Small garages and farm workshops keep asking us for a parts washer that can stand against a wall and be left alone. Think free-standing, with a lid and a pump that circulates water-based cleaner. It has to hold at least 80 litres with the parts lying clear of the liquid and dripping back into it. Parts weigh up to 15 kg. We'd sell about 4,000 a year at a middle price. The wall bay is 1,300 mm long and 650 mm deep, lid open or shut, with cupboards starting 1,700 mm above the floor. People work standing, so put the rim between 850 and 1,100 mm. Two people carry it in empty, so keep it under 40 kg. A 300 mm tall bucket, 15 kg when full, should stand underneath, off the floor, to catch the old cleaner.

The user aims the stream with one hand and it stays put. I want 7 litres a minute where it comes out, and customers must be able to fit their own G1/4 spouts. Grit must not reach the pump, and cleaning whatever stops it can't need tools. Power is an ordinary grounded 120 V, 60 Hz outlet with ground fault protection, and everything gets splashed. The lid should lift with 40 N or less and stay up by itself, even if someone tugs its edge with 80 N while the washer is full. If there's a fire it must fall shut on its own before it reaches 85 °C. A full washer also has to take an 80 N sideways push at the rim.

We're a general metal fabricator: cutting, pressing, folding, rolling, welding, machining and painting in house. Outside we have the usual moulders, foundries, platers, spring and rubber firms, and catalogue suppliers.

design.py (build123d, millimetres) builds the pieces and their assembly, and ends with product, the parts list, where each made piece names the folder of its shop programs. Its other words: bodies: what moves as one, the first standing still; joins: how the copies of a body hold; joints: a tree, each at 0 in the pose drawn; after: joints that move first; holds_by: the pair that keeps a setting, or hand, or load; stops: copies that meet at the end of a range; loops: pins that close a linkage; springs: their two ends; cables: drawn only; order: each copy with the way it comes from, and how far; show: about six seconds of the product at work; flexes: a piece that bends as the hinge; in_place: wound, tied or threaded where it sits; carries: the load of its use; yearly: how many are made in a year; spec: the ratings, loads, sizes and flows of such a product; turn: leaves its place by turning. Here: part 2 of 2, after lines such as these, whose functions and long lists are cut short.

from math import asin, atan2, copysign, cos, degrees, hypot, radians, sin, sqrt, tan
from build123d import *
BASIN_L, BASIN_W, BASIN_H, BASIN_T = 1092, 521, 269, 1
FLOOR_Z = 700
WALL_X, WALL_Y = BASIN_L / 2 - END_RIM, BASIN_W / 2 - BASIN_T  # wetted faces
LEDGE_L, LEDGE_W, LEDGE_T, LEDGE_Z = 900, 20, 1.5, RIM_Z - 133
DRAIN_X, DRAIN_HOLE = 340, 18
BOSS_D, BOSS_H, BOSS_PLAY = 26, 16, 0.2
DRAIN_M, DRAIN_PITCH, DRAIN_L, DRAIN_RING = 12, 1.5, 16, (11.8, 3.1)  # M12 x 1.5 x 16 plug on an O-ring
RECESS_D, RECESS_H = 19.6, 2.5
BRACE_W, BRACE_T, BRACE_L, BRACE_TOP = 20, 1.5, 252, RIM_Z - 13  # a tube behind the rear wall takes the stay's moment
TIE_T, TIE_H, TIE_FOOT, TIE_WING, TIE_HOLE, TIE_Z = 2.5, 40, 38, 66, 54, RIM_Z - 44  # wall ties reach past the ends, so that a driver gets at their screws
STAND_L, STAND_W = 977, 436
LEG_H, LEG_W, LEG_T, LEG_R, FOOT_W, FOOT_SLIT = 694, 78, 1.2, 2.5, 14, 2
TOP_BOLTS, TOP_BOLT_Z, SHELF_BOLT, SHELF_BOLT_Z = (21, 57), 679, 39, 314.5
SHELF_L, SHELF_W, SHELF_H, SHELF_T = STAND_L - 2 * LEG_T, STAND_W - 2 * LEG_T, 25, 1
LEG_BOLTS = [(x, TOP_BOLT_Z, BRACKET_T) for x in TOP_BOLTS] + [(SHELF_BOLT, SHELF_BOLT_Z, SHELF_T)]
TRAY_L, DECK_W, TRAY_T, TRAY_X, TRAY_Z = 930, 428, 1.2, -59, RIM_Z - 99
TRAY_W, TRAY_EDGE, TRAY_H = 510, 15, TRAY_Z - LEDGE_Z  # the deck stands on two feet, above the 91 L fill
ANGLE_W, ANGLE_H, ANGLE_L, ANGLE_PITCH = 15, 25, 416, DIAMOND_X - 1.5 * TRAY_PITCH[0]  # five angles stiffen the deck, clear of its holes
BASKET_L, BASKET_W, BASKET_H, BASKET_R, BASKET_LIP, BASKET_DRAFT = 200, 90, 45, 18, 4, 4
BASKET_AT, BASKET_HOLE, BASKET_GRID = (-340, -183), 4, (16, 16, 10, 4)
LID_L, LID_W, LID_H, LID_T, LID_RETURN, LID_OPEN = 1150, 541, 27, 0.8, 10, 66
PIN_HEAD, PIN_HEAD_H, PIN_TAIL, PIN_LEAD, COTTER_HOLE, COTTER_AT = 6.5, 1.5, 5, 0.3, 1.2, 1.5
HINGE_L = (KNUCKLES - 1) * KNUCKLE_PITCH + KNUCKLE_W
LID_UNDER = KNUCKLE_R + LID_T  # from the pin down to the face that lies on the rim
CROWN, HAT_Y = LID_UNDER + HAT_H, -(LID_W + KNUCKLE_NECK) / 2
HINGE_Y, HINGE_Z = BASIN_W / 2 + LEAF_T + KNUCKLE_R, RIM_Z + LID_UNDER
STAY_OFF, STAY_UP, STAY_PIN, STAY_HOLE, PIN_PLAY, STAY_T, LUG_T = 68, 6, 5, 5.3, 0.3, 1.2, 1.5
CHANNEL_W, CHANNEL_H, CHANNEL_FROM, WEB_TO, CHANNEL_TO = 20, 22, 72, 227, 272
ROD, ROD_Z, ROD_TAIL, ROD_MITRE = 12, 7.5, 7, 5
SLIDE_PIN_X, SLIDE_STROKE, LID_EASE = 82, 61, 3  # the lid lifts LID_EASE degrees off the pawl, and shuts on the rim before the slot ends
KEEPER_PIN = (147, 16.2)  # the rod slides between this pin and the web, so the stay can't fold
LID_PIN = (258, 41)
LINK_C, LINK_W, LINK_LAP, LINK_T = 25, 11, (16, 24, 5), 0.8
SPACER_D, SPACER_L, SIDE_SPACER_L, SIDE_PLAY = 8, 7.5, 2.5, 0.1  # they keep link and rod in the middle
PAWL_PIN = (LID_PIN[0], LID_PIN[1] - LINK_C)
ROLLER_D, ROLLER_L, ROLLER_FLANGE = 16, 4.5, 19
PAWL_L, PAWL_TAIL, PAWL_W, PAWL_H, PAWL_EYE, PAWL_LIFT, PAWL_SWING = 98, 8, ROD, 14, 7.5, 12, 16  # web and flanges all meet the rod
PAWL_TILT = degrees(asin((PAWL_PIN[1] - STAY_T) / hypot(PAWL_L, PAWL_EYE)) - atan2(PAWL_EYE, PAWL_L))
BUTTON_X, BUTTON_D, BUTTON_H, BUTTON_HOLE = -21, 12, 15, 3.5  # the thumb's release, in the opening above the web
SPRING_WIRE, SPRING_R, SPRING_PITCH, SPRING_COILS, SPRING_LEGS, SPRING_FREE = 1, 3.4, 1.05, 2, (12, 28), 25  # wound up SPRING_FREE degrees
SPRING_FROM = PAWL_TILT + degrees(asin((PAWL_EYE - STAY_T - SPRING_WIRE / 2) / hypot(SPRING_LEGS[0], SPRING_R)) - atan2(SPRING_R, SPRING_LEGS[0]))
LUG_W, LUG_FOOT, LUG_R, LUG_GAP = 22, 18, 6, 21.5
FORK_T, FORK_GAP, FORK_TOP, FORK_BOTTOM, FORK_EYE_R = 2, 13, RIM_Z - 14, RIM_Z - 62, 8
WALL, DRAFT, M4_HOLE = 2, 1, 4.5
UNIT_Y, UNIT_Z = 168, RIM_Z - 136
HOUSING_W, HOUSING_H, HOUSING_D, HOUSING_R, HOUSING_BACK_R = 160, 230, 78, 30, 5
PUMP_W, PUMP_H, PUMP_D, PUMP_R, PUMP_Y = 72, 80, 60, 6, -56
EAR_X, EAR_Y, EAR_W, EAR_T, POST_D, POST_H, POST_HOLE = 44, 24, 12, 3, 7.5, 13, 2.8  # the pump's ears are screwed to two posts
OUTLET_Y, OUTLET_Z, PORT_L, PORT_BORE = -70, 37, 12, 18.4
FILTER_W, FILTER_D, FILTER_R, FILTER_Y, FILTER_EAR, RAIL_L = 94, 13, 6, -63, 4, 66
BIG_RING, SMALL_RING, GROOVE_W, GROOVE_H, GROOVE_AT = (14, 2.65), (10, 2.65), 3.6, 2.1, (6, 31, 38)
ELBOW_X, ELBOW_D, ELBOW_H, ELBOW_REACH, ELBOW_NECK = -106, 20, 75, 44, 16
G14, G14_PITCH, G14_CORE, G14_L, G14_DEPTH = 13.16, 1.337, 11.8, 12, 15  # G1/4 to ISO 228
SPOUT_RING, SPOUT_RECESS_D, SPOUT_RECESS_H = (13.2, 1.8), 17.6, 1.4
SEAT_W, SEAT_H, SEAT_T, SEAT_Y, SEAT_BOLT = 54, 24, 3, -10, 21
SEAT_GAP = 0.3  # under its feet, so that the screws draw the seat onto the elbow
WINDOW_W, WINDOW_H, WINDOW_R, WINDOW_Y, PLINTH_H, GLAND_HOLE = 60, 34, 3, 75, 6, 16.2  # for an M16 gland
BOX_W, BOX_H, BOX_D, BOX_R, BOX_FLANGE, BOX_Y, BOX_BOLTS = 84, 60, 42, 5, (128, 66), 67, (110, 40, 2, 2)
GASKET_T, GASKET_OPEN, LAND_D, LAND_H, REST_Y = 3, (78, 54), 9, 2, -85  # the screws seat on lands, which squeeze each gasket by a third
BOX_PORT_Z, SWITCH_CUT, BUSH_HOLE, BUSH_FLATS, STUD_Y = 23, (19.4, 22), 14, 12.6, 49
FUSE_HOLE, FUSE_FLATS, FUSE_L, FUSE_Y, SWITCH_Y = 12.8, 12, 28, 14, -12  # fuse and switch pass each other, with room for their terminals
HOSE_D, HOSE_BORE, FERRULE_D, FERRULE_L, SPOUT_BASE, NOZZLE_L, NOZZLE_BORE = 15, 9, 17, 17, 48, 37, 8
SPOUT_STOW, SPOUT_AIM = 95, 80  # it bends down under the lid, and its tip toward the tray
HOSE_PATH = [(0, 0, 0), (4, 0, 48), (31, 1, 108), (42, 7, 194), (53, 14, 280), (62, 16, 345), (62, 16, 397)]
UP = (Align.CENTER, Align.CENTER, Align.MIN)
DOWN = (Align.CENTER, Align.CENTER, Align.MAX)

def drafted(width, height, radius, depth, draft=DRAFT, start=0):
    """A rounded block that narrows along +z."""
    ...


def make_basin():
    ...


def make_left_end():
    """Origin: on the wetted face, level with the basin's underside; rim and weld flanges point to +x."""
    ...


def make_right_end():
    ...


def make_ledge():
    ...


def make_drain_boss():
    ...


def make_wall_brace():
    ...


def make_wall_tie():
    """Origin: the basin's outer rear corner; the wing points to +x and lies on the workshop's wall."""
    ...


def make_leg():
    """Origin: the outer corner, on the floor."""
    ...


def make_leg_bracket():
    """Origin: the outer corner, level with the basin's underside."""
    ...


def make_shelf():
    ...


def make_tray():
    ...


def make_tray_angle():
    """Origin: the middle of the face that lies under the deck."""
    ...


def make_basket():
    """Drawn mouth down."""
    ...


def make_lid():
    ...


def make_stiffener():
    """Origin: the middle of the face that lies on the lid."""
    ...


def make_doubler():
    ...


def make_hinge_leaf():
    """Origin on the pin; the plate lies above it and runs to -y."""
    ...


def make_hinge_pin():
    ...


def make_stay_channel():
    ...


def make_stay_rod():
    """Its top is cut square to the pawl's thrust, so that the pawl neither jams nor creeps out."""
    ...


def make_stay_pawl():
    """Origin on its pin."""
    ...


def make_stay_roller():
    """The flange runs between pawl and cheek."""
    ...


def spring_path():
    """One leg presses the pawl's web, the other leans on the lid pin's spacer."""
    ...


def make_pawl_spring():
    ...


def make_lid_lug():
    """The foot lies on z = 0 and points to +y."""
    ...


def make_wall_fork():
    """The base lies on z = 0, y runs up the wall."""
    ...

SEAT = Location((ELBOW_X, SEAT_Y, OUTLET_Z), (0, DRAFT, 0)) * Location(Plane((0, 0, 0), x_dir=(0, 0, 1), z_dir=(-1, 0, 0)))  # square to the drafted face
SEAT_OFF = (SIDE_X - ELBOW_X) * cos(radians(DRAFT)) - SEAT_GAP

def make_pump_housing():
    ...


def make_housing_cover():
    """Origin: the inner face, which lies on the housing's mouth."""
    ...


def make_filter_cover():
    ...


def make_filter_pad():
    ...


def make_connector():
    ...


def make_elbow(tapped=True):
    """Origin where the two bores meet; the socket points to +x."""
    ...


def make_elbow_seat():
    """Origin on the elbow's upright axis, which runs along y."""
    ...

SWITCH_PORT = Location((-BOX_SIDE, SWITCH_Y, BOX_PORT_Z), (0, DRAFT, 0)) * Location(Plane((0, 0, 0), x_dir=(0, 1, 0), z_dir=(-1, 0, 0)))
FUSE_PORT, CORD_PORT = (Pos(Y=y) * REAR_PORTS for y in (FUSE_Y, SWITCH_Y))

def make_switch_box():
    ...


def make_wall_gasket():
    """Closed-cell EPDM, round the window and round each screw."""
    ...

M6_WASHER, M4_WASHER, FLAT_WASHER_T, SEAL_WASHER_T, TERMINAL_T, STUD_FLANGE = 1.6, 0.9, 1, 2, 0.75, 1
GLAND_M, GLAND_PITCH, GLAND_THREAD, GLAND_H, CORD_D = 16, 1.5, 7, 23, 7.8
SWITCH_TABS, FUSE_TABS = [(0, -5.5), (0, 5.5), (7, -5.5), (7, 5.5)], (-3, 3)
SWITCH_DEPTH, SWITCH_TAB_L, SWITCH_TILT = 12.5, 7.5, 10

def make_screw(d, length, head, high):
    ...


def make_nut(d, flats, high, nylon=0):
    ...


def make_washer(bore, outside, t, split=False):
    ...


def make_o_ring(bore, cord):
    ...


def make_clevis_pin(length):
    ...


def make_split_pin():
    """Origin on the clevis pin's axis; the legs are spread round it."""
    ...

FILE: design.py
def make_fusible_link():
    """Two brass tabs, lapped and soldered."""
    with BuildPart() as link:
        for side in (1, -1):
            with BuildSketch():
                RectangleRounded(*LINK_LAP)
                with Locations((side * LINK_W / 3, 0)):
                    SlotOverall(LINK_C + LINK_W / 3, LINK_W)
                with GridLocations(LINK_C, 0, 2, 1):
                    Circle(STAY_HOLE / 2, mode=Mode.SUBTRACT)
            extrude(amount=side * LINK_T)
    return link.part

def make_release_button():
    """Origin: the face that lies on the pawl's web; the barb points to +z."""
    with BuildPart() as button:
        Cylinder(BUTTON_D / 2, BUTTON_H, align=DOWN)
        fillet(button.edges().group_by(Axis.Z)[0], 2)
        Cylinder(BUTTON_HOLE / 2, STAY_T, align=UP)
        with Locations((0, 0, STAY_T)):
            Cone(BUTTON_HOLE / 2 + 0.7, BUTTON_HOLE / 2 - 0.5, 3, align=UP)
    return button.part


def make_drain_plug():
    with BuildPart() as plug:
        Cylinder(DRAIN_M / 2, DRAIN_L, align=UP)
        chamfer(plug.edges().group_by(Axis.Z)[-1], 1)
        Cylinder(11.5, 3, align=DOWN)
        with BuildSketch():
            RegularPolygon(6.5, 6, major_radius=False)
        extrude(amount=-9)
    return plug.part


def make_pump():
    """Origin: the middle of its back; it draws in at -z and delivers to -x."""
    outlet = Plane((-PUMP_W / 2, OUTLET_Y - PUMP_Y, OUTLET_Z + WALL - HOUSING_D), z_dir=(-1, 0, 0))
    with BuildPart() as pump:
        add(drafted(PUMP_W, PUMP_H, PUMP_R, PUMP_D, 0, -PUMP_D))
        with Locations((0, 0, -PUMP_D)):
            Cylinder(15, 8, align=DOWN)
            Cylinder(10, 36, mode=Mode.SUBTRACT)
        with Locations((0, 0, outlet.origin.Z)):
            Cylinder(29, 16, mode=Mode.SUBTRACT)
        with Locations(outlet):
            Cylinder(PORT_BORE / 2 + 3, PORT_L, align=UP)
            Cylinder(PORT_BORE / 2, PORT_L, align=UP, mode=Mode.SUBTRACT)
            Cylinder(6, PUMP_W / 2, align=DOWN, mode=Mode.SUBTRACT)
        with Locations(Plane.ZX.offset(PUMP_H / 2)), Locations((-PUMP_D / 2, 0)):
            Cone(7, 5, 10, align=UP)
        with BuildSketch(Plane.XY.offset(-POST_H)):
            with Locations((0, EAR_Y)):
                SlotCenterToCenter(2 * EAR_X, EAR_W)
                with GridLocations(2 * EAR_X, 0, 2, 1):
                    Circle(2, mode=Mode.SUBTRACT)
        extrude(amount=-EAR_T)
    return pump.part


def make_spout_base():
    with BuildPart() as base:
        Cylinder(G14 / 2, G14_L, align=DOWN)
        with BuildSketch():
            RegularPolygon(9.5, 6, major_radius=False)
        extrude(amount=14)
        Cylinder(9.25, SPOUT_BASE - FERRULE_L, align=UP)
        Cylinder(FERRULE_D / 2, SPOUT_BASE, align=UP)
        Hole(HOSE_BORE / 2)
    return base.part


def make_spout_hose():
    with BuildPart() as hose:
        with BuildLine():
            Spline(*HOSE_PATH, tangents=((0, 0, 1), (0, 0, 1)))
        with BuildSketch():
            Circle(HOSE_D / 2)
            Circle(HOSE_BORE / 2, mode=Mode.SUBTRACT)
        sweep()
    return hose.part


def make_spout_nozzle():
    with BuildPart() as nozzle:
        Cylinder(FERRULE_D / 2, FERRULE_L, align=UP)
        with Locations((0, 0, FERRULE_L)):
            Cone(FERRULE_D / 2 - 0.5, NOZZLE_BORE / 2 + 1.5, NOZZLE_L - FERRULE_L, align=UP)
        Hole(NOZZLE_BORE / 2)
    return nozzle.part


def make_switch_housing():
    with BuildPart() as housing:
        add(drafted(21, 24, 1, 2, 0))
        Box(18.9, 21.7, SWITCH_DEPTH, align=DOWN)
        with BuildSketch(Plane.XZ):  # snap wedges
            Polygon((9.4, -WALL), (10.3, -WALL - 0.2), (9.4, -8), align=None)
            mirror(about=Plane.YZ)
        extrude(amount=5, both=True)
        with Locations((0, 0, -4.6)):
            Box(16.9, 20.3, 8, align=UP, mode=Mode.SUBTRACT)
        with Locations(Location((0, 0, 1), (90, 0, 0))):
            Cylinder(0.65, 21.2, mode=Mode.SUBTRACT)
        with Locations(*[(x, y, -SWITCH_DEPTH) for x, y in SWITCH_TABS]):
            Box(0.8, 4.8, SWITCH_TAB_L, align=DOWN)
    return housing.part


def make_switch_rocker():
    """Origin on its pivots."""
    with BuildPart() as rocker:
        with BuildSketch(Plane.XZ):
            Circle(8.3)
            Polygon((0, 1.3), (-8.3, 2.8), (-8.3, -2), (8.3, -2), (8.3, 2.8), align=None, mode=Mode.INTERSECT)
        extrude(amount=10, both=True)
        Cylinder(0.6, 21.1, rotation=(90, 0, 0))
    return rocker.part


def make_cord_bushing():
    with BuildPart() as bushing:
        Cylinder(BUSH_HOLE / 2 - 0.1, WALL + 0.1, align=DOWN)
        with Locations((0, 0, -WALL - 0.1)):
            Cone(BUSH_HOLE / 2 - 0.9, BUSH_HOLE / 2 + 0.5, 8.7, align=DOWN)
        Box(2 * BUSH_HOLE, BUSH_FLATS - 0.2, 30, mode=Mode.INTERSECT)
        Cylinder(8.5, 7.2, align=UP)
        Hole(CORD_D / 2)
    return bushing.part


def make_fuse_holder():
    with BuildPart() as holder:
        Cylinder(FUSE_HOLE / 2 - 0.1, FUSE_L, align=DOWN)
        with Locations((0, 0, -WALL - 0.1)):
            Cone(FUSE_HOLE / 2 - 0.2, FUSE_HOLE / 2 + 0.5, 6, align=DOWN)
        Box(2 * FUSE_HOLE, FUSE_FLATS - 0.2, 2 * FUSE_L, mode=Mode.INTERSECT)
        Cylinder(7.5, 2.5, align=UP)
        Cylinder(5.5, 8, align=UP)
        with Locations((0, 0, 8)):
            Box(8, 1.2, 2, align=DOWN, mode=Mode.SUBTRACT)
        with Locations(*[(x, 0, -FUSE_L) for x in FUSE_TABS]):
            Box(0.5, 4.8, SWITCH_TAB_L, align=DOWN)
    return holder.part


def make_cable_gland():
    """Origin under its sealing ring; the thread points to -z."""
    with BuildPart() as gland:
        Cylinder(9.5, GLAND_H, align=UP)
        fillet(gland.edges().group_by(Axis.Z)[-1], 4)
        with BuildSketch(Plane.XY.offset(1), Plane.XY.offset(8)):
            RegularPolygon(9.55, 6, major_radius=False)
        extrude(amount=5)
        Cylinder(GLAND_M / 2, GLAND_THREAD, align=DOWN)
        Hole(CORD_D / 2)
    return gland.part


def make_earth_stud():
    with BuildPart() as stud:
        Cylinder(2.75, STUD_FLANGE, align=UP)
        Cylinder(2, 10, align=UP)
    return stud.part


def make_ring_terminal():
    with BuildPart() as terminal:
        with BuildSketch():
            Circle(4)
            with Locations((4.5, 0)):
                Rectangle(6, 2.8)
            Circle(2.15, mode=Mode.SUBTRACT)
        extrude(amount=TERMINAL_T)
        with BuildSketch(Plane.YZ.offset(7)):
            with Locations((0, 1.65)):
                Circle(2.15)
        extrude(amount=10)
    return terminal.part


def make_plug():
    """NEMA 5-15P: the blades point to -z, the cord leaves at +z."""
    with BuildPart() as plug:
        add(drafted(26, 27, 8, 26, 12))
        Cone(6.5, 5, 46, align=UP)
        with Locations((0, 5.2, 0)), GridLocations(12.7, 0, 2, 1):
            Box(1.52, 6.35, 17.5, align=DOWN)
        with Locations((0, -6.7, 0)):
            Cylinder(4.75 / 2, 20.6, align=DOWN)
    return plug.part


# ---- Places

CORNERS = [Location((sx * STAND_L / 2, sy * STAND_W / 2, 0), (0, 0, 90 * k)) for k, (sx, sy) in enumerate(((-1, -1), (1, -1), (1, 1), (-1, 1)))]
# Each bolt: the seat of its head, and the grip under it.
M6 = [(corner * face, LEG_T + t) for x, z, t in LEG_BOLTS for corner in CORNERS for face in (Location((x, 0, z), (90, 0, 0)), Location((0, x, z), (0, -90, 0)))]
LID = Location((0, HINGE_Y, HINGE_Z), (-LID_OPEN, 0, 0))
HINGE = Location((-HINGE_L / 2, HINGE_Y, HINGE_Z), (0, 90, 0))
STAY = LID * Location((0, -STAY_UP, -STAY_OFF), (0, 0, -90))
PAWL = STAY * Location((PAWL_PIN[0], 0, PAWL_PIN[1]), (0, -PAWL_TILT, 0))
SPRING = STAY * Location((PAWL_PIN[0], -LINK_T - SPRING_WIRE / 2 - SIDE_PLAY, PAWL_PIN[1]), (90, 0, SPRING_FROM - 90))

# Each stay pin: its place along the stay, the width that it goes through, and its length.
PINS = [((0, ROD_Z), FORK_GAP + 2 * FORK_T, 22), ((SLIDE_PIN_X, ROD_Z), CHANNEL_W, 26), (KEEPER_PIN, CHANNEL_W, 26),
        (PAWL_PIN, PAWL_W + 2 * (SIDE_PLAY + ROLLER_L), 26), (LID_PIN, LUG_GAP + 2 * LUG_T, 30)]
PIN_SEATS = [STAY * Location((x, grip / 2, z), (-90, 0, 0)) for (x, z), grip, _ in PINS]
UNIT = Pos(WALL_X - LAND_H - HOUSING_D, UNIT_Y, UNIT_Z) * Location(Plane.YZ)
OUTSIDE = UNIT * Pos(Z=HOUSING_D + LAND_H + BASIN_T)  # the end wall's dry face
BOX = OUTSIDE * Pos(0, BOX_Y, LAND_H)
M4 = [(BOX * place * Pos(Z=WALL), 2 * (WALL + LAND_H) + BASIN_T) for place in GridLocations(*BOX_BOLTS).local_locations]
M4 += [(UNIT * SEAT * Pos(x, 0, SEAT_T - SEAT_OFF), SEAT_T + SEAT_GAP + WALL) for x in (-SEAT_BOLT, SEAT_BOLT)]
PUMP = UNIT * Pos(0, PUMP_Y, HOUSING_D - WALL)
CONNECTOR = UNIT * Location((-PUMP_W / 2 - 0.5, OUTLET_Y, OUTLET_Z), (0, -90, 0))
ELBOW = UNIT * Location((ELBOW_X, OUTLET_Y, OUTLET_Z), (-90, 0, 0))
SPOUT = Pos(ELBOW.position) * Pos(Z=ELBOW_H)
HOSE = SPOUT * Pos(Z=SPOUT_BASE)
NOZZLE = HOSE * Pos(HOSE_PATH[-1])
FILTER = UNIT * Location((0, FILTER_Y, -WALL), (0, 180, 0))
GLAND = UNIT * Location((0, WINDOW_Y, HOUSING_D - WALL), (180, 0, 0))
STUD = OUTSIDE * Pos(Y=STUD_Y)
TERMINALS = [STUD * Location((0, 0, STUD_FLANGE + k * TERMINAL_T), (0, 0, 180 * k)) for k in (0, 1)]
SWITCH, BUSHING, FUSE = BOX * SWITCH_PORT, BOX * CORD_PORT, BOX * FUSE_PORT
DRAIN = Pos(DRAIN_X, 0, FLOOR_Z - BOSS_H)
PLUG = Location((STAND_L / 2 + 30, STAND_W / 2 + 220, 13.5), (90, 0, 0))
FLIP = Rot(180, 0, 0)

if __name__ == "__main__":
    leg, bracket, ledge, lug = make_leg(), make_leg_bracket(), make_ledge(), make_lid_lug()
    tie, tray_angle = make_wall_tie(), make_tray_angle()
    screw6, washer6, nut6 = make_screw(6, 12, 12, 4.6), make_washer(6.1, 11.8, M6_WASHER, True), make_nut(6, 10, 5.2)
    screw4, washer4, nut4 = make_screw(4, 20, 8, 3.1), make_washer(4.3, 12, SEAL_WASHER_T), make_nut(4, 7, 3.2, 1.8)
    washer5, split_pin, channel_pin = make_washer(5.3, 10, FLAT_WASHER_T), make_split_pin(), make_clevis_pin(PINS[1][2])
    small_ring, terminal, spacer = make_o_ring(*SMALL_RING), make_ring_terminal(), make_washer(STAY_HOLE, SPACER_D, SPACER_L)
    side_spacer, roller, gasket, pump_screw = make_washer(STAY_HOLE, SPACER_D, SIDE_SPACER_L), make_stay_roller(), make_wall_gasket(), make_screw(3.5, 13, 6.6, 2.9)
    assembly = Compound(children=[
        Pos(Z=FLOOR_Z) * make_basin(),  # Basin-1
        Location((-WALL_X, 0, FLOOR_Z), (0, 0, 180)) * make_left_end(),  # Left end-1
        Pos(WALL_X, 0, FLOOR_Z) * make_right_end(),  # Right end-1

        *[Location((TRAY_X, y, LEDGE_Z), (0, 0, turn)) * ledge for y, turn in ((-WALL_Y, 0), (WALL_Y, 180))],  # Ledge
        *[corner * Pos(LEG_T, LEG_T, FLOOR_Z) * bracket for corner in CORNERS],  # Leg bracket
        Pos(DRAIN_X, 0, FLOOR_Z) * make_drain_boss(),  # Drain boss-1
        Pos(0, (BASIN_W + BRACE_W) / 2, BRACE_TOP) * make_wall_brace(),  # Wall brace-1
        *[Location((side * BASIN_L / 2, BASIN_W / 2, TIE_Z), (0, turn, 0)) * tie for side, turn in ((1, 0), (-1, 180))],  # Wall tie
        DRAIN * Pos(Z=RECESS_H / 2) * make_o_ring(*DRAIN_RING),  # Drain O-ring-1
        DRAIN * make_drain_plug(),  # Drain plug-1
        *[corner * leg for corner in CORNERS],  # Leg
        Pos(Z=SHELF_BOLT_Z + SHELF_H / 2) * make_shelf(),  # Shelf-1
        *[seat * screw6 for seat, grip in M6],  # Stand screw
        *[seat * Pos(Z=-grip) * FLIP * washer6 for seat, grip in M6],  # Stand lock washer
        *[seat * Pos(Z=-grip - M6_WASHER) * FLIP * nut6 for seat, grip in M6],  # Stand nut
        Pos(TRAY_X, 0, TRAY_Z) * make_tray(),  # Tray-1
        *[Pos(TRAY_X + k * ANGLE_PITCH, 0, TRAY_Z - TRAY_T) * tray_angle for k in range(-2, 3)],  # Tray angle
        Pos(*BASKET_AT, TRAY_Z + BASKET_H) * FLIP * make_basket(),  # Basket-1
        Location((0, HINGE_Y, HINGE_Z), (90, 0, 0)) * make_hinge_leaf(),  # Hinge leaf-1
        HINGE * make_hinge_pin(),  # Hinge pin-1
        LID * make_lid(),  # Lid-1
        LID * Pos(0, HAT_Y, -LID_UNDER) * make_stiffener(),  # Stiffener-1
        LID * Pos(0, HAT_Y, LID_T - CROWN) * make_doubler(),  # Doubler-1
        *[STAY * Pos(LID_PIN[0], 0, STAY_OFF - CROWN) * Rot(0, 180, turn) * Pos(Y=LUG_GAP / 2) * lug for turn in (0, 180)],  # Lid lug
        Location((0, WALL_Y, FORK_BOTTOM), (90, 0, 0)) * make_wall_fork(),  # Wall fork-1
        STAY * make_stay_channel(),  # Stay channel-1
        STAY * Pos(Z=ROD_Z) * make_stay_rod(),  # Stay rod-1
        PAWL * make_stay_pawl(),  # Stay pawl-1
        PAWL * Pos(BUTTON_X, 0, -PAWL_EYE) * make_release_button(),  # Release button-1
        SPRING * make_pawl_spring(),  # Pawl spring-1
        *[PAWL * Rot(turn, 0, 0) * Pos(Z=PAWL_W / 2 + SIDE_PLAY) * roller for turn in (90, -90)],  # Stay roller
        STAY * Location((LID_PIN[0], 0, LID_PIN[1] - LINK_C / 2), (90, 0, 90)) * make_fusible_link(),  # Fusible link-1
        *[STAY * Location((LID_PIN[0], 0, LID_PIN[1]), (turn, 0, 0)) * Pos(Z=LINK_T) * spacer for turn in (90, -90)],  # Link spacer
        *[STAY * Location((SLIDE_PIN_X, 0, ROD_Z), (turn, 0, 0)) * Pos(Z=ROD / 2 + SIDE_PLAY) * side_spacer for turn in (90, -90)],  # Side spacer
        PIN_SEATS[0] * make_clevis_pin(PINS[0][2]),  # Wall pin-1
        *[seat * channel_pin for seat in PIN_SEATS[1:4]],  # Channel pin
        PIN_SEATS[4] * make_clevis_pin(PINS[4][2]),  # Lid pin-1
        *[seat * Pos(Z=-grip - PIN_PLAY) * FLIP * washer5 for seat, (_, grip, length) in zip(PIN_SEATS, PINS)],  # Stay washer
        *[seat * Pos(Z=2.9 - length) * split_pin for seat, (_, grip, length) in zip(PIN_SEATS, PINS)],  # Split pin
        HINGE * Location((0, 0, HINGE_L + COTTER_AT), (0, 0, 90)) * split_pin,  # Split pin-6
        UNIT * make_pump_housing(),  # Pump housing-1
        UNIT * make_housing_cover(),  # Housing cover-1
        FILTER * make_filter_cover(),  # Filter cover-1
        FILTER * make_filter_pad(),  # Filter pad-1
        PUMP * make_pump(),  # Pump-1
        *[PUMP * Pos(x, EAR_Y, -POST_H - EAR_T) * FLIP * pump_screw for x in (-EAR_X, EAR_X)],  # Pump screw
        CONNECTOR * make_connector(),  # Connector-1
        CONNECTOR * Pos(Z=GROOVE_AT[0]) * make_o_ring(*BIG_RING),  # Pump O-ring-1
        *[CONNECTOR * Pos(Z=z) * small_ring for z in GROOVE_AT[1:]],  # Elbow O-ring
        ELBOW * make_elbow(),  # Elbow-1
        UNIT * SEAT * make_elbow_seat(),  # Elbow seat-1
        SPOUT * Pos(Z=-SPOUT_RECESS_H / 2) * make_o_ring(*SPOUT_RING),  # Spout O-ring-1
        SPOUT * make_spout_base(),  # Spout base-1
        HOSE * make_spout_hose(),  # Spout hose-1
        NOZZLE * make_spout_nozzle(),  # Spout nozzle-1
        BOX * make_switch_box(),  # Switch box-1
        *[OUTSIDE * Pos(0, BOX_Y, z) * gasket for z in (-BASIN_T - GASKET_T, 0)],  # Wall gasket
        *[seat * screw4 for seat, grip in M4],  # Unit screw
        *[seat * Pos(Z=-grip) * FLIP * washer4 for seat, grip in M4],  # Unit washer
        *[seat * Pos(Z=-grip - SEAL_WASHER_T) * FLIP * nut4 for seat, grip in M4],  # Unit nut
        SWITCH * make_switch_housing(),  # Switch housing-1
        SWITCH * Location((0, 0, 1), (0, -SWITCH_TILT, 0)) * make_switch_rocker(),  # Switch rocker-1
        BUSHING * make_cord_bushing(),  # Cord bushing-1
        FUSE * make_fuse_holder(),  # Fuse holder-1
        GLAND * make_cable_gland(),  # Cable gland-1
        GLAND * Pos(Z=-WALL) * FLIP * make_nut(GLAND_M, 22, 5),  # Gland nut-1
        STUD * make_earth_stud(),  # Earth stud-1
        *[place * terminal for place in TERMINALS],  # Earth terminal
        STUD * Pos(Z=STUD_FLANGE + 2 * TERMINAL_T) * make_washer(4.1, 7.6, M4_WASHER, True),  # Earth lock washer-1
        STUD * Pos(Z=STUD_FLANGE + 2 * TERMINAL_T + M4_WASHER) * make_nut(4, 7, 3.2),  # Earth nut-1
        PLUG * make_plug(),  # Mains plug-1
    ])


def at(place, x=0, y=0, z=0):
    return [round(v, 3) for v in (place * Pos(x, y, z)).position]


def way(place, x=0, y=0, z=1):
    return [round(v, 5) for v in (place * Pos(x, y, z)).position - place.position]


def copies(name, first, last):
    return [f"{name}-{k}" for k in range(first, last + 1)]


def made(name, material, finish, **more):
    return {name: {"folder": name.lower().replace(" ", "_"), "material": material, "finish": finish, **more}}


def wire(d, colour, *points):
    return {"d": d, "finish": f"{colour} plastic", "through": [["frame", *point] for point in points]}


def bolt_steps(name, seats, numbers, out_by, washer="lock washer", length=12):
    """Screw from outside, then washer and nut from inside."""
    steps = []
    for k in numbers:
        seat = seats[k - 1][0]
        steps += [{"put": [f"{name} screw-{k}"], "from": way(seat), "travel": length + 3}]
        steps += [{"put": [f"{name} {part}-{k}"], "path": [way(seat, z=2 - length), *out_by(seat.position)]} for part in (washer, "nut")]
    return steps


def under_stand(p):
    return [[-copysign(80, p.X), -copysign(80, p.Y), -60], [0, copysign(300, p.Y), 0]]


def through_mouth(p):
    return [[0, copysign(12, UNIT_Y - p.Y), 0], [-90, 0, 0], [0, -200, 0], [0, 0, 260]]


def pin_steps(pin, k):
    return [{"put": [pin], "path": [[35, 0, 0], [0, -200, 200]]}, {"put": [f"Stay washer-{k}"], "path": [[-10, 0, 0], [0, -200, 200]]}, {"put": [f"Split pin-{k}"], "in_place": "opened"}]


STEEL, PAINT, ZINC, PLASTIC = "steel DC01", "light grey paint", "zinc steel", "grey plastic"
STAINLESS = {"material": "stainless steel 304", "finish": "stainless steel"}
SPOUT_UNIT = "flexible steel spout, G1/4 x 490, stays where it is bent"
SWITCH_UNIT = "lit rocker switch 21 x 24, cut-out 19.2 x 22, 2-pole, 6 A, 120 V, splash-proof"
X, LEFT, FRONT, REAR, ABOVE, BELOW = [1, 0, 0], [-1, 0, 0], [0, -1, 0], [0, 1, 0], [0, 0, 1], [0, 0, -1]
CORD_END, LEAD_END = at(BUSHING, z=-14), at(GLAND, z=-14)
TABS = [at(SWITCH, x, y, 1 - SWITCH_DEPTH - SWITCH_TAB_L) for x, y in SWITCH_TABS]
FUSE_ENDS = [at(FUSE, x, 0, 1 - FUSE_L - SWITCH_TAB_L) for x in FUSE_TABS]

product = {
    "name": "Parts washer, 40 gallon",
    "yearly": 4000,
    "pieces": {
        **made("Basin", STEEL, PAINT), **made("Left end", STEEL, PAINT), **made("Right end", STEEL, PAINT), **made("Ledge", STEEL, PAINT),
        **made("Leg bracket", STEEL, PAINT), **made("Leg", STEEL, PAINT), **made("Shelf", STEEL, PAINT), **made("Tray", STEEL, PAINT),
        **made("Tray angle", STEEL, PAINT), **made("Wall tie", STEEL, PAINT),
        **made("Drain boss", "mild steel S235", PAINT), **made("Wall brace", "mild steel S235", PAINT), **made("Doubler", STEEL, PAINT),
        **made("Lid", STEEL, PAINT), **made("Stiffener", STEEL, PAINT), **made("Hinge leaf", STEEL, PAINT), **made("Lid lug", STEEL, PAINT), **made("Wall fork", STEEL, PAINT),
        **made("Hinge pin", "stainless steel 304", "stainless steel"), **made("Pawl spring", "stainless spring steel 301", "stainless steel", flexible=True),
        **made("Stay roller", "brass C360", "brass"), **made("Wall gasket", "foam", "black foam"),
        **made("Stay channel", STEEL, ZINC), **made("Stay pawl", STEEL, ZINC), **made("Stay rod", "mild steel S235", ZINC),
        **made("Basket", "PP", PLASTIC), **made("Pump housing", "PP", PLASTIC), **made("Housing cover", "PP", PLASTIC), **made("Filter cover", "PP", PLASTIC),
        **made("Filter pad", "foam", "black foam"), **made("Connector", "acetal (POM)", "white plastic"),
        **made("Elbow", "PP-GF30", PLASTIC), **made("Elbow seat", "PP-GF30", PLASTIC), **made("Switch box", "ABS V0", "black plastic"),
        "Stand screw": {"bought": "ISO7045 M6x12"},
        "Stand nut": {"bought": "ISO4032 M6"},
        "Stand lock washer": {"bought": "spring lock washer M6, DIN 127 B, 6.1 x 11.8 x 1.6", "material": ZINC, "finish": ZINC, "grams": 0.9},
        "Unit screw": {"bought": "ISO7045 M4x20 stainless", **STAINLESS},
        "Pump screw": {"bought": "TAPPING 3.5x13 stainless", **STAINLESS},
        "Unit washer": {"bought": "sealing washer 4.3 x 12 x 2, stainless with a bonded EPDM face", **STAINLESS},
        "Unit nut": {"bought": "ISO10511 M4 stainless", **STAINLESS},  # stays locked when the plastic creeps
        "Earth nut": {"bought": "ISO4032 M4 stainless", **STAINLESS},
        "Earth lock washer": {"bought": "spring lock washer M4, DIN 127 B, 4.1 x 7.6 x 0.9, stainless", **STAINLESS, "grams": 0.2},
        **{name: {"bought": f"clevis pin ISO2341 B 5 x {pin[2]}, 1.2 mm cross hole, zinc-plated", "material": "free-cutting steel", "finish": ZINC} for name, pin in zip(("Wall pin", "Channel pin", "Lid pin"), PINS[:2] + PINS[4:])},
        "Stay washer": {"bought": "ISO7089 M5"},
        "Split pin": {"bought": "opened split pin ISO1234 1.2 x 10, zinc-plated steel", "material": "mild steel", "finish": ZINC},
        "Fusible link": {"bought": "fusible link 74 C, 350 N, eyes 25 apart", "material": "brass", "finish": "brass"},
        "Release button": {"bought": "push-in rubber bumper 12 x 15, for a 3.5 mm hole in 1.2 mm sheet", "material": "rubber NBR", "finish": "black rubber"},
        **{name: {"bought": f"brass spacer tube 5.3 x 8 x {length}", "material": "brass", "finish": "brass"} for name, length in (("Link spacer", SPACER_L), ("Side spacer", SIDE_SPACER_L))},
        "Drain plug": {"bought": "flanged drain plug M12x1.5, 16 long, for an O-ring, hexagon head 13", "material": "mild steel S235", "finish": ZINC,
                       "threads": [{"male": True, "d": DRAIN_M, "pitch": DRAIN_PITCH, "from": [0, 0, RECESS_H], "to": [0, 0, DRAIN_L]}]},
        **{name: {"bought": f"ORING {bore}x{cord}", "material": "rubber NBR"} for name, (bore, cord) in (("Drain O-ring", DRAIN_RING), ("Pump O-ring", BIG_RING), ("Elbow O-ring", SMALL_RING), ("Spout O-ring", SPOUT_RING))},

        "Pump": {"bought": "submersible pump 120 V 60 Hz 0.36 A, 18.9 L/min open flow, potted, with two mounting ears, thermal cut-out and earthed lead", "material": "PP", "finish": "black plastic", "grams": 750},
        "Spout base": {"bought": SPOUT_UNIT, "material": "brass", "finish": "chrome", "threads": [{"male": True, "d": G14, "pitch": G14_PITCH, "from": [0, 0, 0], "to": [0, 0, -G14_L]}]},
        "Spout hose": {"bought": SPOUT_UNIT, "material": "stainless steel", "finish": "chrome", "grams": 200},
        "Spout nozzle": {"bought": SPOUT_UNIT, "material": "brass", "finish": "chrome"},
        "Switch housing": {"bought": SWITCH_UNIT, "material": "pa66", "finish": "black plastic", "grams": 6},
        "Switch rocker": {"bought": SWITCH_UNIT, "material": "pc", "finish": "red plastic", "grams": 2},
        "Cord bushing": {"bought": "snap-in cord strain relief for a 2 mm wall and a 7.8 mm cord", "material": "pa6", "finish": "black plastic"},
        "Fuse holder": {"bought": "snap-in panel fuse holder 5 x 20 for a 2 mm wall, touch-proof, with fuse T1A 250 V", "material": "pa66", "finish": "black plastic", "grams": 7},
        "Cable gland": {"bought": "watertight nylon cable gland M16 x 1.5 with sealing ring, for a 7.8 mm cord", "material": "pa6", "finish": "black plastic",
                        "threads": [{"male": True, "d": GLAND_M, "pitch": GLAND_PITCH, "from": [0, 0, 0], "to": [0, 0, -GLAND_THREAD]}]},
        "Gland nut": {"bought": "nylon locknut M16 x 1.5, 22 across flats", "material": "pa6", "finish": "black plastic",
                      "threads": [{"male": False, "d": GLAND_M, "pitch": GLAND_PITCH, "from": [0, 0, 0], "to": [0, 0, 5]}]},
        "Earth stud": {"bought": "weld stud M4 x 10, ISO 13918 PT, steel 4.8, copper plated", "material": "mild steel S235", "finish": "copper",
                       "threads": [{"male": True, "d": 4, "pitch": 0.7, "from": [0, 0, 2], "to": [0, 0, 10]}]},
        "Earth terminal": {"bought": "insulated earth ring terminal for M4 and 18 AWG", "material": "copper, tinned", "finish": "tin"},
        "Mains plug": {"bought": "earthed three-pin mains plug NEMA 5-15P, 125 V, moulded on an 18/3 SJT cord", "material": "pvc", "finish": "black plastic", "grams": 27},
    },
    "bodies": {
        "frame": ["Basin-1"],
        "lid": ["Lid-1", "Stiffener-1", "Doubler-1", "Lid lug-1", "Lid lug-2"],
        "channel": ["Stay channel-1", "Fusible link-1", "Pawl spring-1", *copies("Link spacer", 1, 2), *copies("Stay roller", 1, 2), *copies("Channel pin", 2, 3), "Lid pin-1", *copies("Stay washer", 3, 5), *copies("Split pin", 3, 5)],
        "rod": ["Stay rod-1", *copies("Side spacer", 1, 2), "Channel pin-1", "Stay washer-2", "Split pin-2"],
        "pawl": ["Stay pawl-1", "Release button-1"],
        "spout": ["Spout hose-1"],
        "nozzle": ["Spout nozzle-1"],
        "rocker": ["Switch rocker-1"],
    },
    "joins": [
        ["Left end-1", "Basin-1", "weld"], ["Right end-1", "Basin-1", "weld"],  # seam welds along the flanges; TIG closes the corners, and the edges beside the wall ties, where the wheel can't pass
        ["Drain boss-1", "Basin-1", "weld"],  # TIG, liquid-tight
        *[[copy, "Basin-1", "weld"] for copy in ("Ledge-1", "Ledge-2", "Hinge leaf-1", *copies("Leg bracket", 1, 4), *copies("Wall tie", 1, 2))],  # spot welds
        *[[copy, "Tray-1", "weld"] for copy in copies("Tray angle", 1, 5)],  # spot welds
        ["Stiffener-1", "Lid-1", "weld"], ["Doubler-1", "Stiffener-1", "weld"],  # spot welds
        ["Wall fork-1", "Basin-1", "weld"], ["Lid lug-1", "Stiffener-1", "weld"], ["Lid lug-2", "Stiffener-1", "weld"],  # spot welds in the tabs, TIG fillets along the heels
        ["Wall brace-1", "Basin-1", "weld"],  # TIG stitches along both sides, unbroken behind the fork
        ["Earth stud-1", "Right end-1", "weld"],  # stud weld
        ["Housing cover-1", "Pump housing-1", "snap"], ["Switch housing-1", "Switch box-1", "snap"], ["Cord bushing-1", "Switch box-1", "snap"], ["Fuse holder-1", "Switch box-1", "snap"], ["Release button-1", "Stay pawl-1", "snap"],
        ["Filter pad-1", "Filter cover-1", "press"],  # the foam is cut oversize and pushed in by hand
        ["Filter cover-1", "Housing cover-1", "snap"],
        ["Tray-1", "Ledge-1", "rests"], ["Tray-1", "Ledge-2", "rests"], ["Basket-1", "Tray-1", "rests"],
    ],

    "joints": [
        {"name": "lid", "type": "hinge", "on": "frame", "moves": "lid", "at": at(LID), "axis": LEFT, "range": [-LID_OPEN, LID_EASE],
         "after": {"pawl": PAWL_LIFT, "spout": SPOUT_STOW}, "holds_by": ["Stay pawl-1", "Stay rod-1"]},
        {"name": "stay", "type": "hinge", "on": "lid", "moves": "channel", "at": at(STAY, LID_PIN[0], 0, LID_PIN[1]), "axis": X},
        {"name": "stay slide", "type": "slide", "on": "channel", "moves": "rod", "at": at(STAY, SLIDE_PIN_X, 0, ROD_Z), "axis": way(STAY, 1, 0, 0)},
        {"name": "pawl", "type": "hinge", "on": "channel", "moves": "pawl", "at": at(PAWL), "axis": X, "range": [0, PAWL_SWING]},
        # The hose bends any way along its whole length
        {"name": "spout", "type": "hinge", "on": "frame", "moves": "spout", "at": at(HOSE), "axis": FRONT, "range": [0, SPOUT_STOW], "flexes": "Spout hose-1", "holds_by": ["Spout base-1", "Spout hose-1"]},
        {"name": "aim", "type": "hinge", "on": "spout", "moves": "nozzle", "at": at(NOZZLE), "axis": FRONT, "range": [0, SPOUT_AIM], "flexes": "Spout hose-1", "holds_by": ["Spout hose-1", "Spout nozzle-1"]},
        {"name": "switch", "type": "hinge", "on": "frame", "moves": "rocker", "at": at(SWITCH, z=1), "axis": way(SWITCH, 0, 1, 0), "range": [0, 2 * SWITCH_TILT]},
    ],
    "loops": [{"between": ["frame", "rod"], "at": at(STAY, z=ROD_Z), "axis": X}],
    "springs": [{"copy": "Pawl spring-1", "from": ["pawl", at(SPRING, *spring_path() @ 0)], "to": ["channel", at(SPRING, *spring_path() @ 1)]}],
    "stops": [
        {"joint": "lid", "at": -LID_OPEN, "between": ["Lid-1", "Left end-1"]},
        {"joint": "lid", "at": LID_EASE, "between": ["Channel pin-1", "Stay channel-1"]},
        {"joint": "pawl", "at": 0, "between": ["Stay pawl-1", "Stay channel-1"]},
    ],
    "cables": [
        wire(CORD_D, "black", [at(PLUG, z=46), FRONT], [at(PLUG, 0, 100, 130), ABOVE], [at(PLUG, 0, 600, 130), ABOVE], [at(BUSHING, z=8), FRONT], [CORD_END, FRONT]),  # mains cord
        wire(2.4, "black", [CORD_END, FRONT], [FUSE_ENDS[0], REAR]),  # live, to the fuse
        wire(2.4, "black", [FUSE_ENDS[1], FRONT], [TABS[0], FRONT]),  # live, on to the switch
        wire(2.4, "white", [CORD_END, FRONT], [TABS[1], FRONT]),  # neutral
        wire(2.4, "green", [CORD_END, FRONT], [at(TERMINALS[0], 17, 0, 1.65), FRONT]),  # earth
        wire(CORD_D, "black", [at(PUMP, 0, PUMP_H / 2 + 10, -PUMP_D / 2), ABOVE], [at(GLAND, 0, 25, 55), ABOVE], [at(GLAND, z=GLAND_H + 5), X], [LEAD_END, X]),  # the pump's lead, sealed and gripped by the gland
        wire(2.2, "black", [LEAD_END, X], [TABS[2], FRONT]),
        wire(2.2, "white", [LEAD_END, X], [TABS[3], FRONT]),
        wire(2.2, "green", [LEAD_END, X], [at(TERMINALS[1], 17, 0, 1.65), REAR]),
    ],
    "order": [
        {"put": ["Basin-1"]},
        {"put": ["Ledge-1"], "from": REAR, "travel": 40}, {"put": ["Ledge-2"], "from": FRONT, "travel": 40}, {"put": ["Wall fork-1"], "from": FRONT, "travel": 40},
        {"put": ["Hinge leaf-1"], "from": REAR, "travel": 20}, {"put": ["Wall brace-1"], "from": REAR, "travel": 20},
        {"put": copies("Wall tie", 1, 2), "from": REAR, "travel": 20},
        {"put": [*copies("Leg bracket", 1, 4), "Drain boss-1"], "from": BELOW, "travel": 20},
        {"put": ["Left end-1"], "from": LEFT, "travel": 30}, {"put": ["Right end-1"], "from": X, "travel": 30}, {"put": ["Earth stud-1"], "from": X, "travel": 30},
        {"put": copies("Leg", 3, 4), "from": BELOW, "travel": 60}, *bolt_steps("Stand", M6, (5, 6, 7, 8, 13, 14, 15, 16), under_stand),
        {"put": ["Shelf-1"], "from": FRONT, "travel": 100}, *bolt_steps("Stand", M6, range(21, 25), under_stand),
        {"put": copies("Leg", 1, 2), "from": FRONT, "travel": 100}, *bolt_steps("Stand", M6, (1, 2, 3, 4, 9, 10, 11, 12, 17, 18, 19, 20), under_stand),
        {"put": ["Drain O-ring-1"], "from": BELOW, "travel": 10}, {"put": ["Drain plug-1"], "from": BELOW, "travel": 20},
        {"group": "lid", "steps": [{"put": ["Stiffener-1"]}, {"put": ["Doubler-1"], "from": way(LID), "travel": 20}, {"put": ["Lid lug-1", "Lid lug-2"], "from": way(LID, z=-1), "travel": 30}, {"put": ["Lid-1"], "from": way(LID), "travel": 40}]},
        {"put": ["@lid"], "from": ABOVE, "travel": 60},
        {"put": ["Hinge pin-1"], "from": LEFT, "travel": LID_L}, {"put": ["Split pin-6"], "in_place": "opened"},
        {"group": "stay", "steps": [
            {"put": ["Stay channel-1"]}, {"put": ["Stay rod-1"], "from": way(STAY), "travel": 40}, {"put": copies("Side spacer", 1, 2), "from": way(STAY), "travel": 25},
            *pin_steps("Channel pin-1", 2), *pin_steps("Channel pin-2", 3),
            {"put": ["Stay pawl-1"], "from": way(STAY), "travel": 60}, {"put": ["Release button-1"], "from": way(PAWL, z=-1), "travel": 20},
            {"put": ["Fusible link-1"], "from": way(STAY), "travel": 50}, {"put": ["Pawl spring-1"], "from": way(STAY), "travel": 50},
            {"put": copies("Stay roller", 1, 2), "from": way(STAY, z=-1), "travel": 30}, *pin_steps("Channel pin-3", 4)]},
        {"put": ["@stay"], "path": [way(STAY, z=-30), [0, -200, 200]]}, *pin_steps("Wall pin-1", 1),
        {"put": copies("Link spacer", 1, 2), "from": way(STAY, 1, 0, 0), "travel": 30}, *pin_steps("Lid pin-1", 5),
        {"group": "connector", "steps": [{"put": ["Connector-1"]}, {"put": ["Pump O-ring-1"], "from": REAR, "travel": 10}, {"put": ["Elbow O-ring-1"], "from": FRONT, "travel": 16}, {"put": ["Elbow O-ring-2"], "from": FRONT, "travel": 10}]},
        {"group": "pump unit", "steps": [
            {"put": ["Pump housing-1"]}, {"put": ["Cable gland-1"], "from": LEFT, "travel": 90}, {"put": ["Gland nut-1"], "from": X, "travel": 12},
            {"put": ["Pump-1"], "from": LEFT, "travel": 80}, {"put": copies("Pump screw", 1, 2), "from": LEFT, "travel": 80}, {"put": ["Wall gasket-1"], "from": X, "travel": 12},
            {"put": ["@connector"], "from": FRONT, "travel": 60}, {"put": ["Elbow-1"], "from": FRONT, "travel": 30}, {"put": ["Elbow seat-1"], "from": FRONT, "travel": 45},
            *bolt_steps("Unit", M4, (5, 6), through_mouth, "washer", 20)]},
        {"put": ["@pump unit"], "path": [[-20, 0, 0], [0, -200, 0], [0, 0, 260]]},
        {"put": ["Earth terminal-1"], "from": X, "travel": 15}, {"put": ["Earth terminal-2"], "from": X, "travel": 15},
        {"put": ["Earth lock washer-1"], "from": X, "travel": 15}, {"put": ["Earth nut-1"], "from": X, "travel": 15},
        {"group": "switch box", "steps": [{"put": ["Switch box-1"]}, {"put": ["Switch housing-1", "Switch rocker-1"], "from": way(SWITCH), "travel": 30}, {"put": ["Cord bushing-1"], "from": way(BUSHING), "travel": 20},
                                          {"put": ["Fuse holder-1"], "from": way(FUSE), "travel": 45}, {"put": ["Wall gasket-2"], "from": LEFT, "travel": 12}]},
        {"put": ["@switch box"], "from": X, "travel": 30},
        *bolt_steps("Unit", M4, range(1, 5), through_mouth, "washer", 20),
        {"put": ["Mains plug-1"], "from": REAR, "travel": 30},
        {"group": "filter", "steps": [{"put": ["Filter cover-1"]}, {"put": ["Filter pad-1"], "from": X, "travel": 15}]},
        {"group": "cover", "steps": [{"put": ["Housing cover-1"]}, {"put": ["@filter"], "from": ABOVE, "travel": 100}]},
        {"put": ["@cover"], "path": [[-20, 0, 0], [0, -200, 0], [0, 0, 260]]},
        {"put": ["Spout O-ring-1"], "from": ABOVE, "travel": 10},
        {"put": ["Spout base-1", "Spout hose-1", "Spout nozzle-1"], "path": [[0, 0, G14_L + 2], [0, -200, 0], [0, 0, 150]]},  # with thread sealant, which locks it
        {"group": "tray", "steps": [{"put": ["Tray-1"]}, {"put": copies("Tray angle", 1, 5), "from": BELOW, "travel": 40}]},
        {"put": ["@tray"], "turn": {"at": [0, TRAY_W / 2, LEDGE_Z], "axis": LEFT, "angle": 20}, "from": [0, -cos(radians(20)), sin(radians(20))], "travel": 560},
        {"put": ["Basket-1"], "from": ABOVE, "travel": 150},
    ],
    "show": [
        {"move": {"spout": 75, "aim": SPOUT_AIM}, "seconds": 1}, {"move": {"switch": 2 * SWITCH_TILT}, "seconds": 0.3}, {"light": True, "seconds": 1}, {"move": {"switch": 0}, "seconds": 0.3},
        {"move": {"spout": SPOUT_STOW, "aim": 0, "pawl": PAWL_LIFT}, "seconds": 0.5}, {"move": {"lid": -LID_OPEN}, "seconds": 1.4}, {"move": {"lid": 0}, "seconds": 1.2}, {"move": {"pawl": 0, "spout": 0}, "seconds": 0.8},
    ],
    "carries": [{"on": ["Tray-1"], "newtons": 200}, {"on": ["Shelf-1"], "newtons": 200}, {"on": ["Basin-1"], "newtons": 900}],  # spread loads
    "spec": {
        "size": [BASIN_L + 2 * TIE_WING, None, None], "grams": 33000, "volts": 120, "watts": 43,
        "mates": [["Elbow-1", "G1/4"]],
        "flows": [{"of": "water", "bar": 0.2, "in": at(CONNECTOR, z=2), "out": at(ELBOW, z=ELBOW_H - G14_DEPTH), "bore": 7}],
    },
}
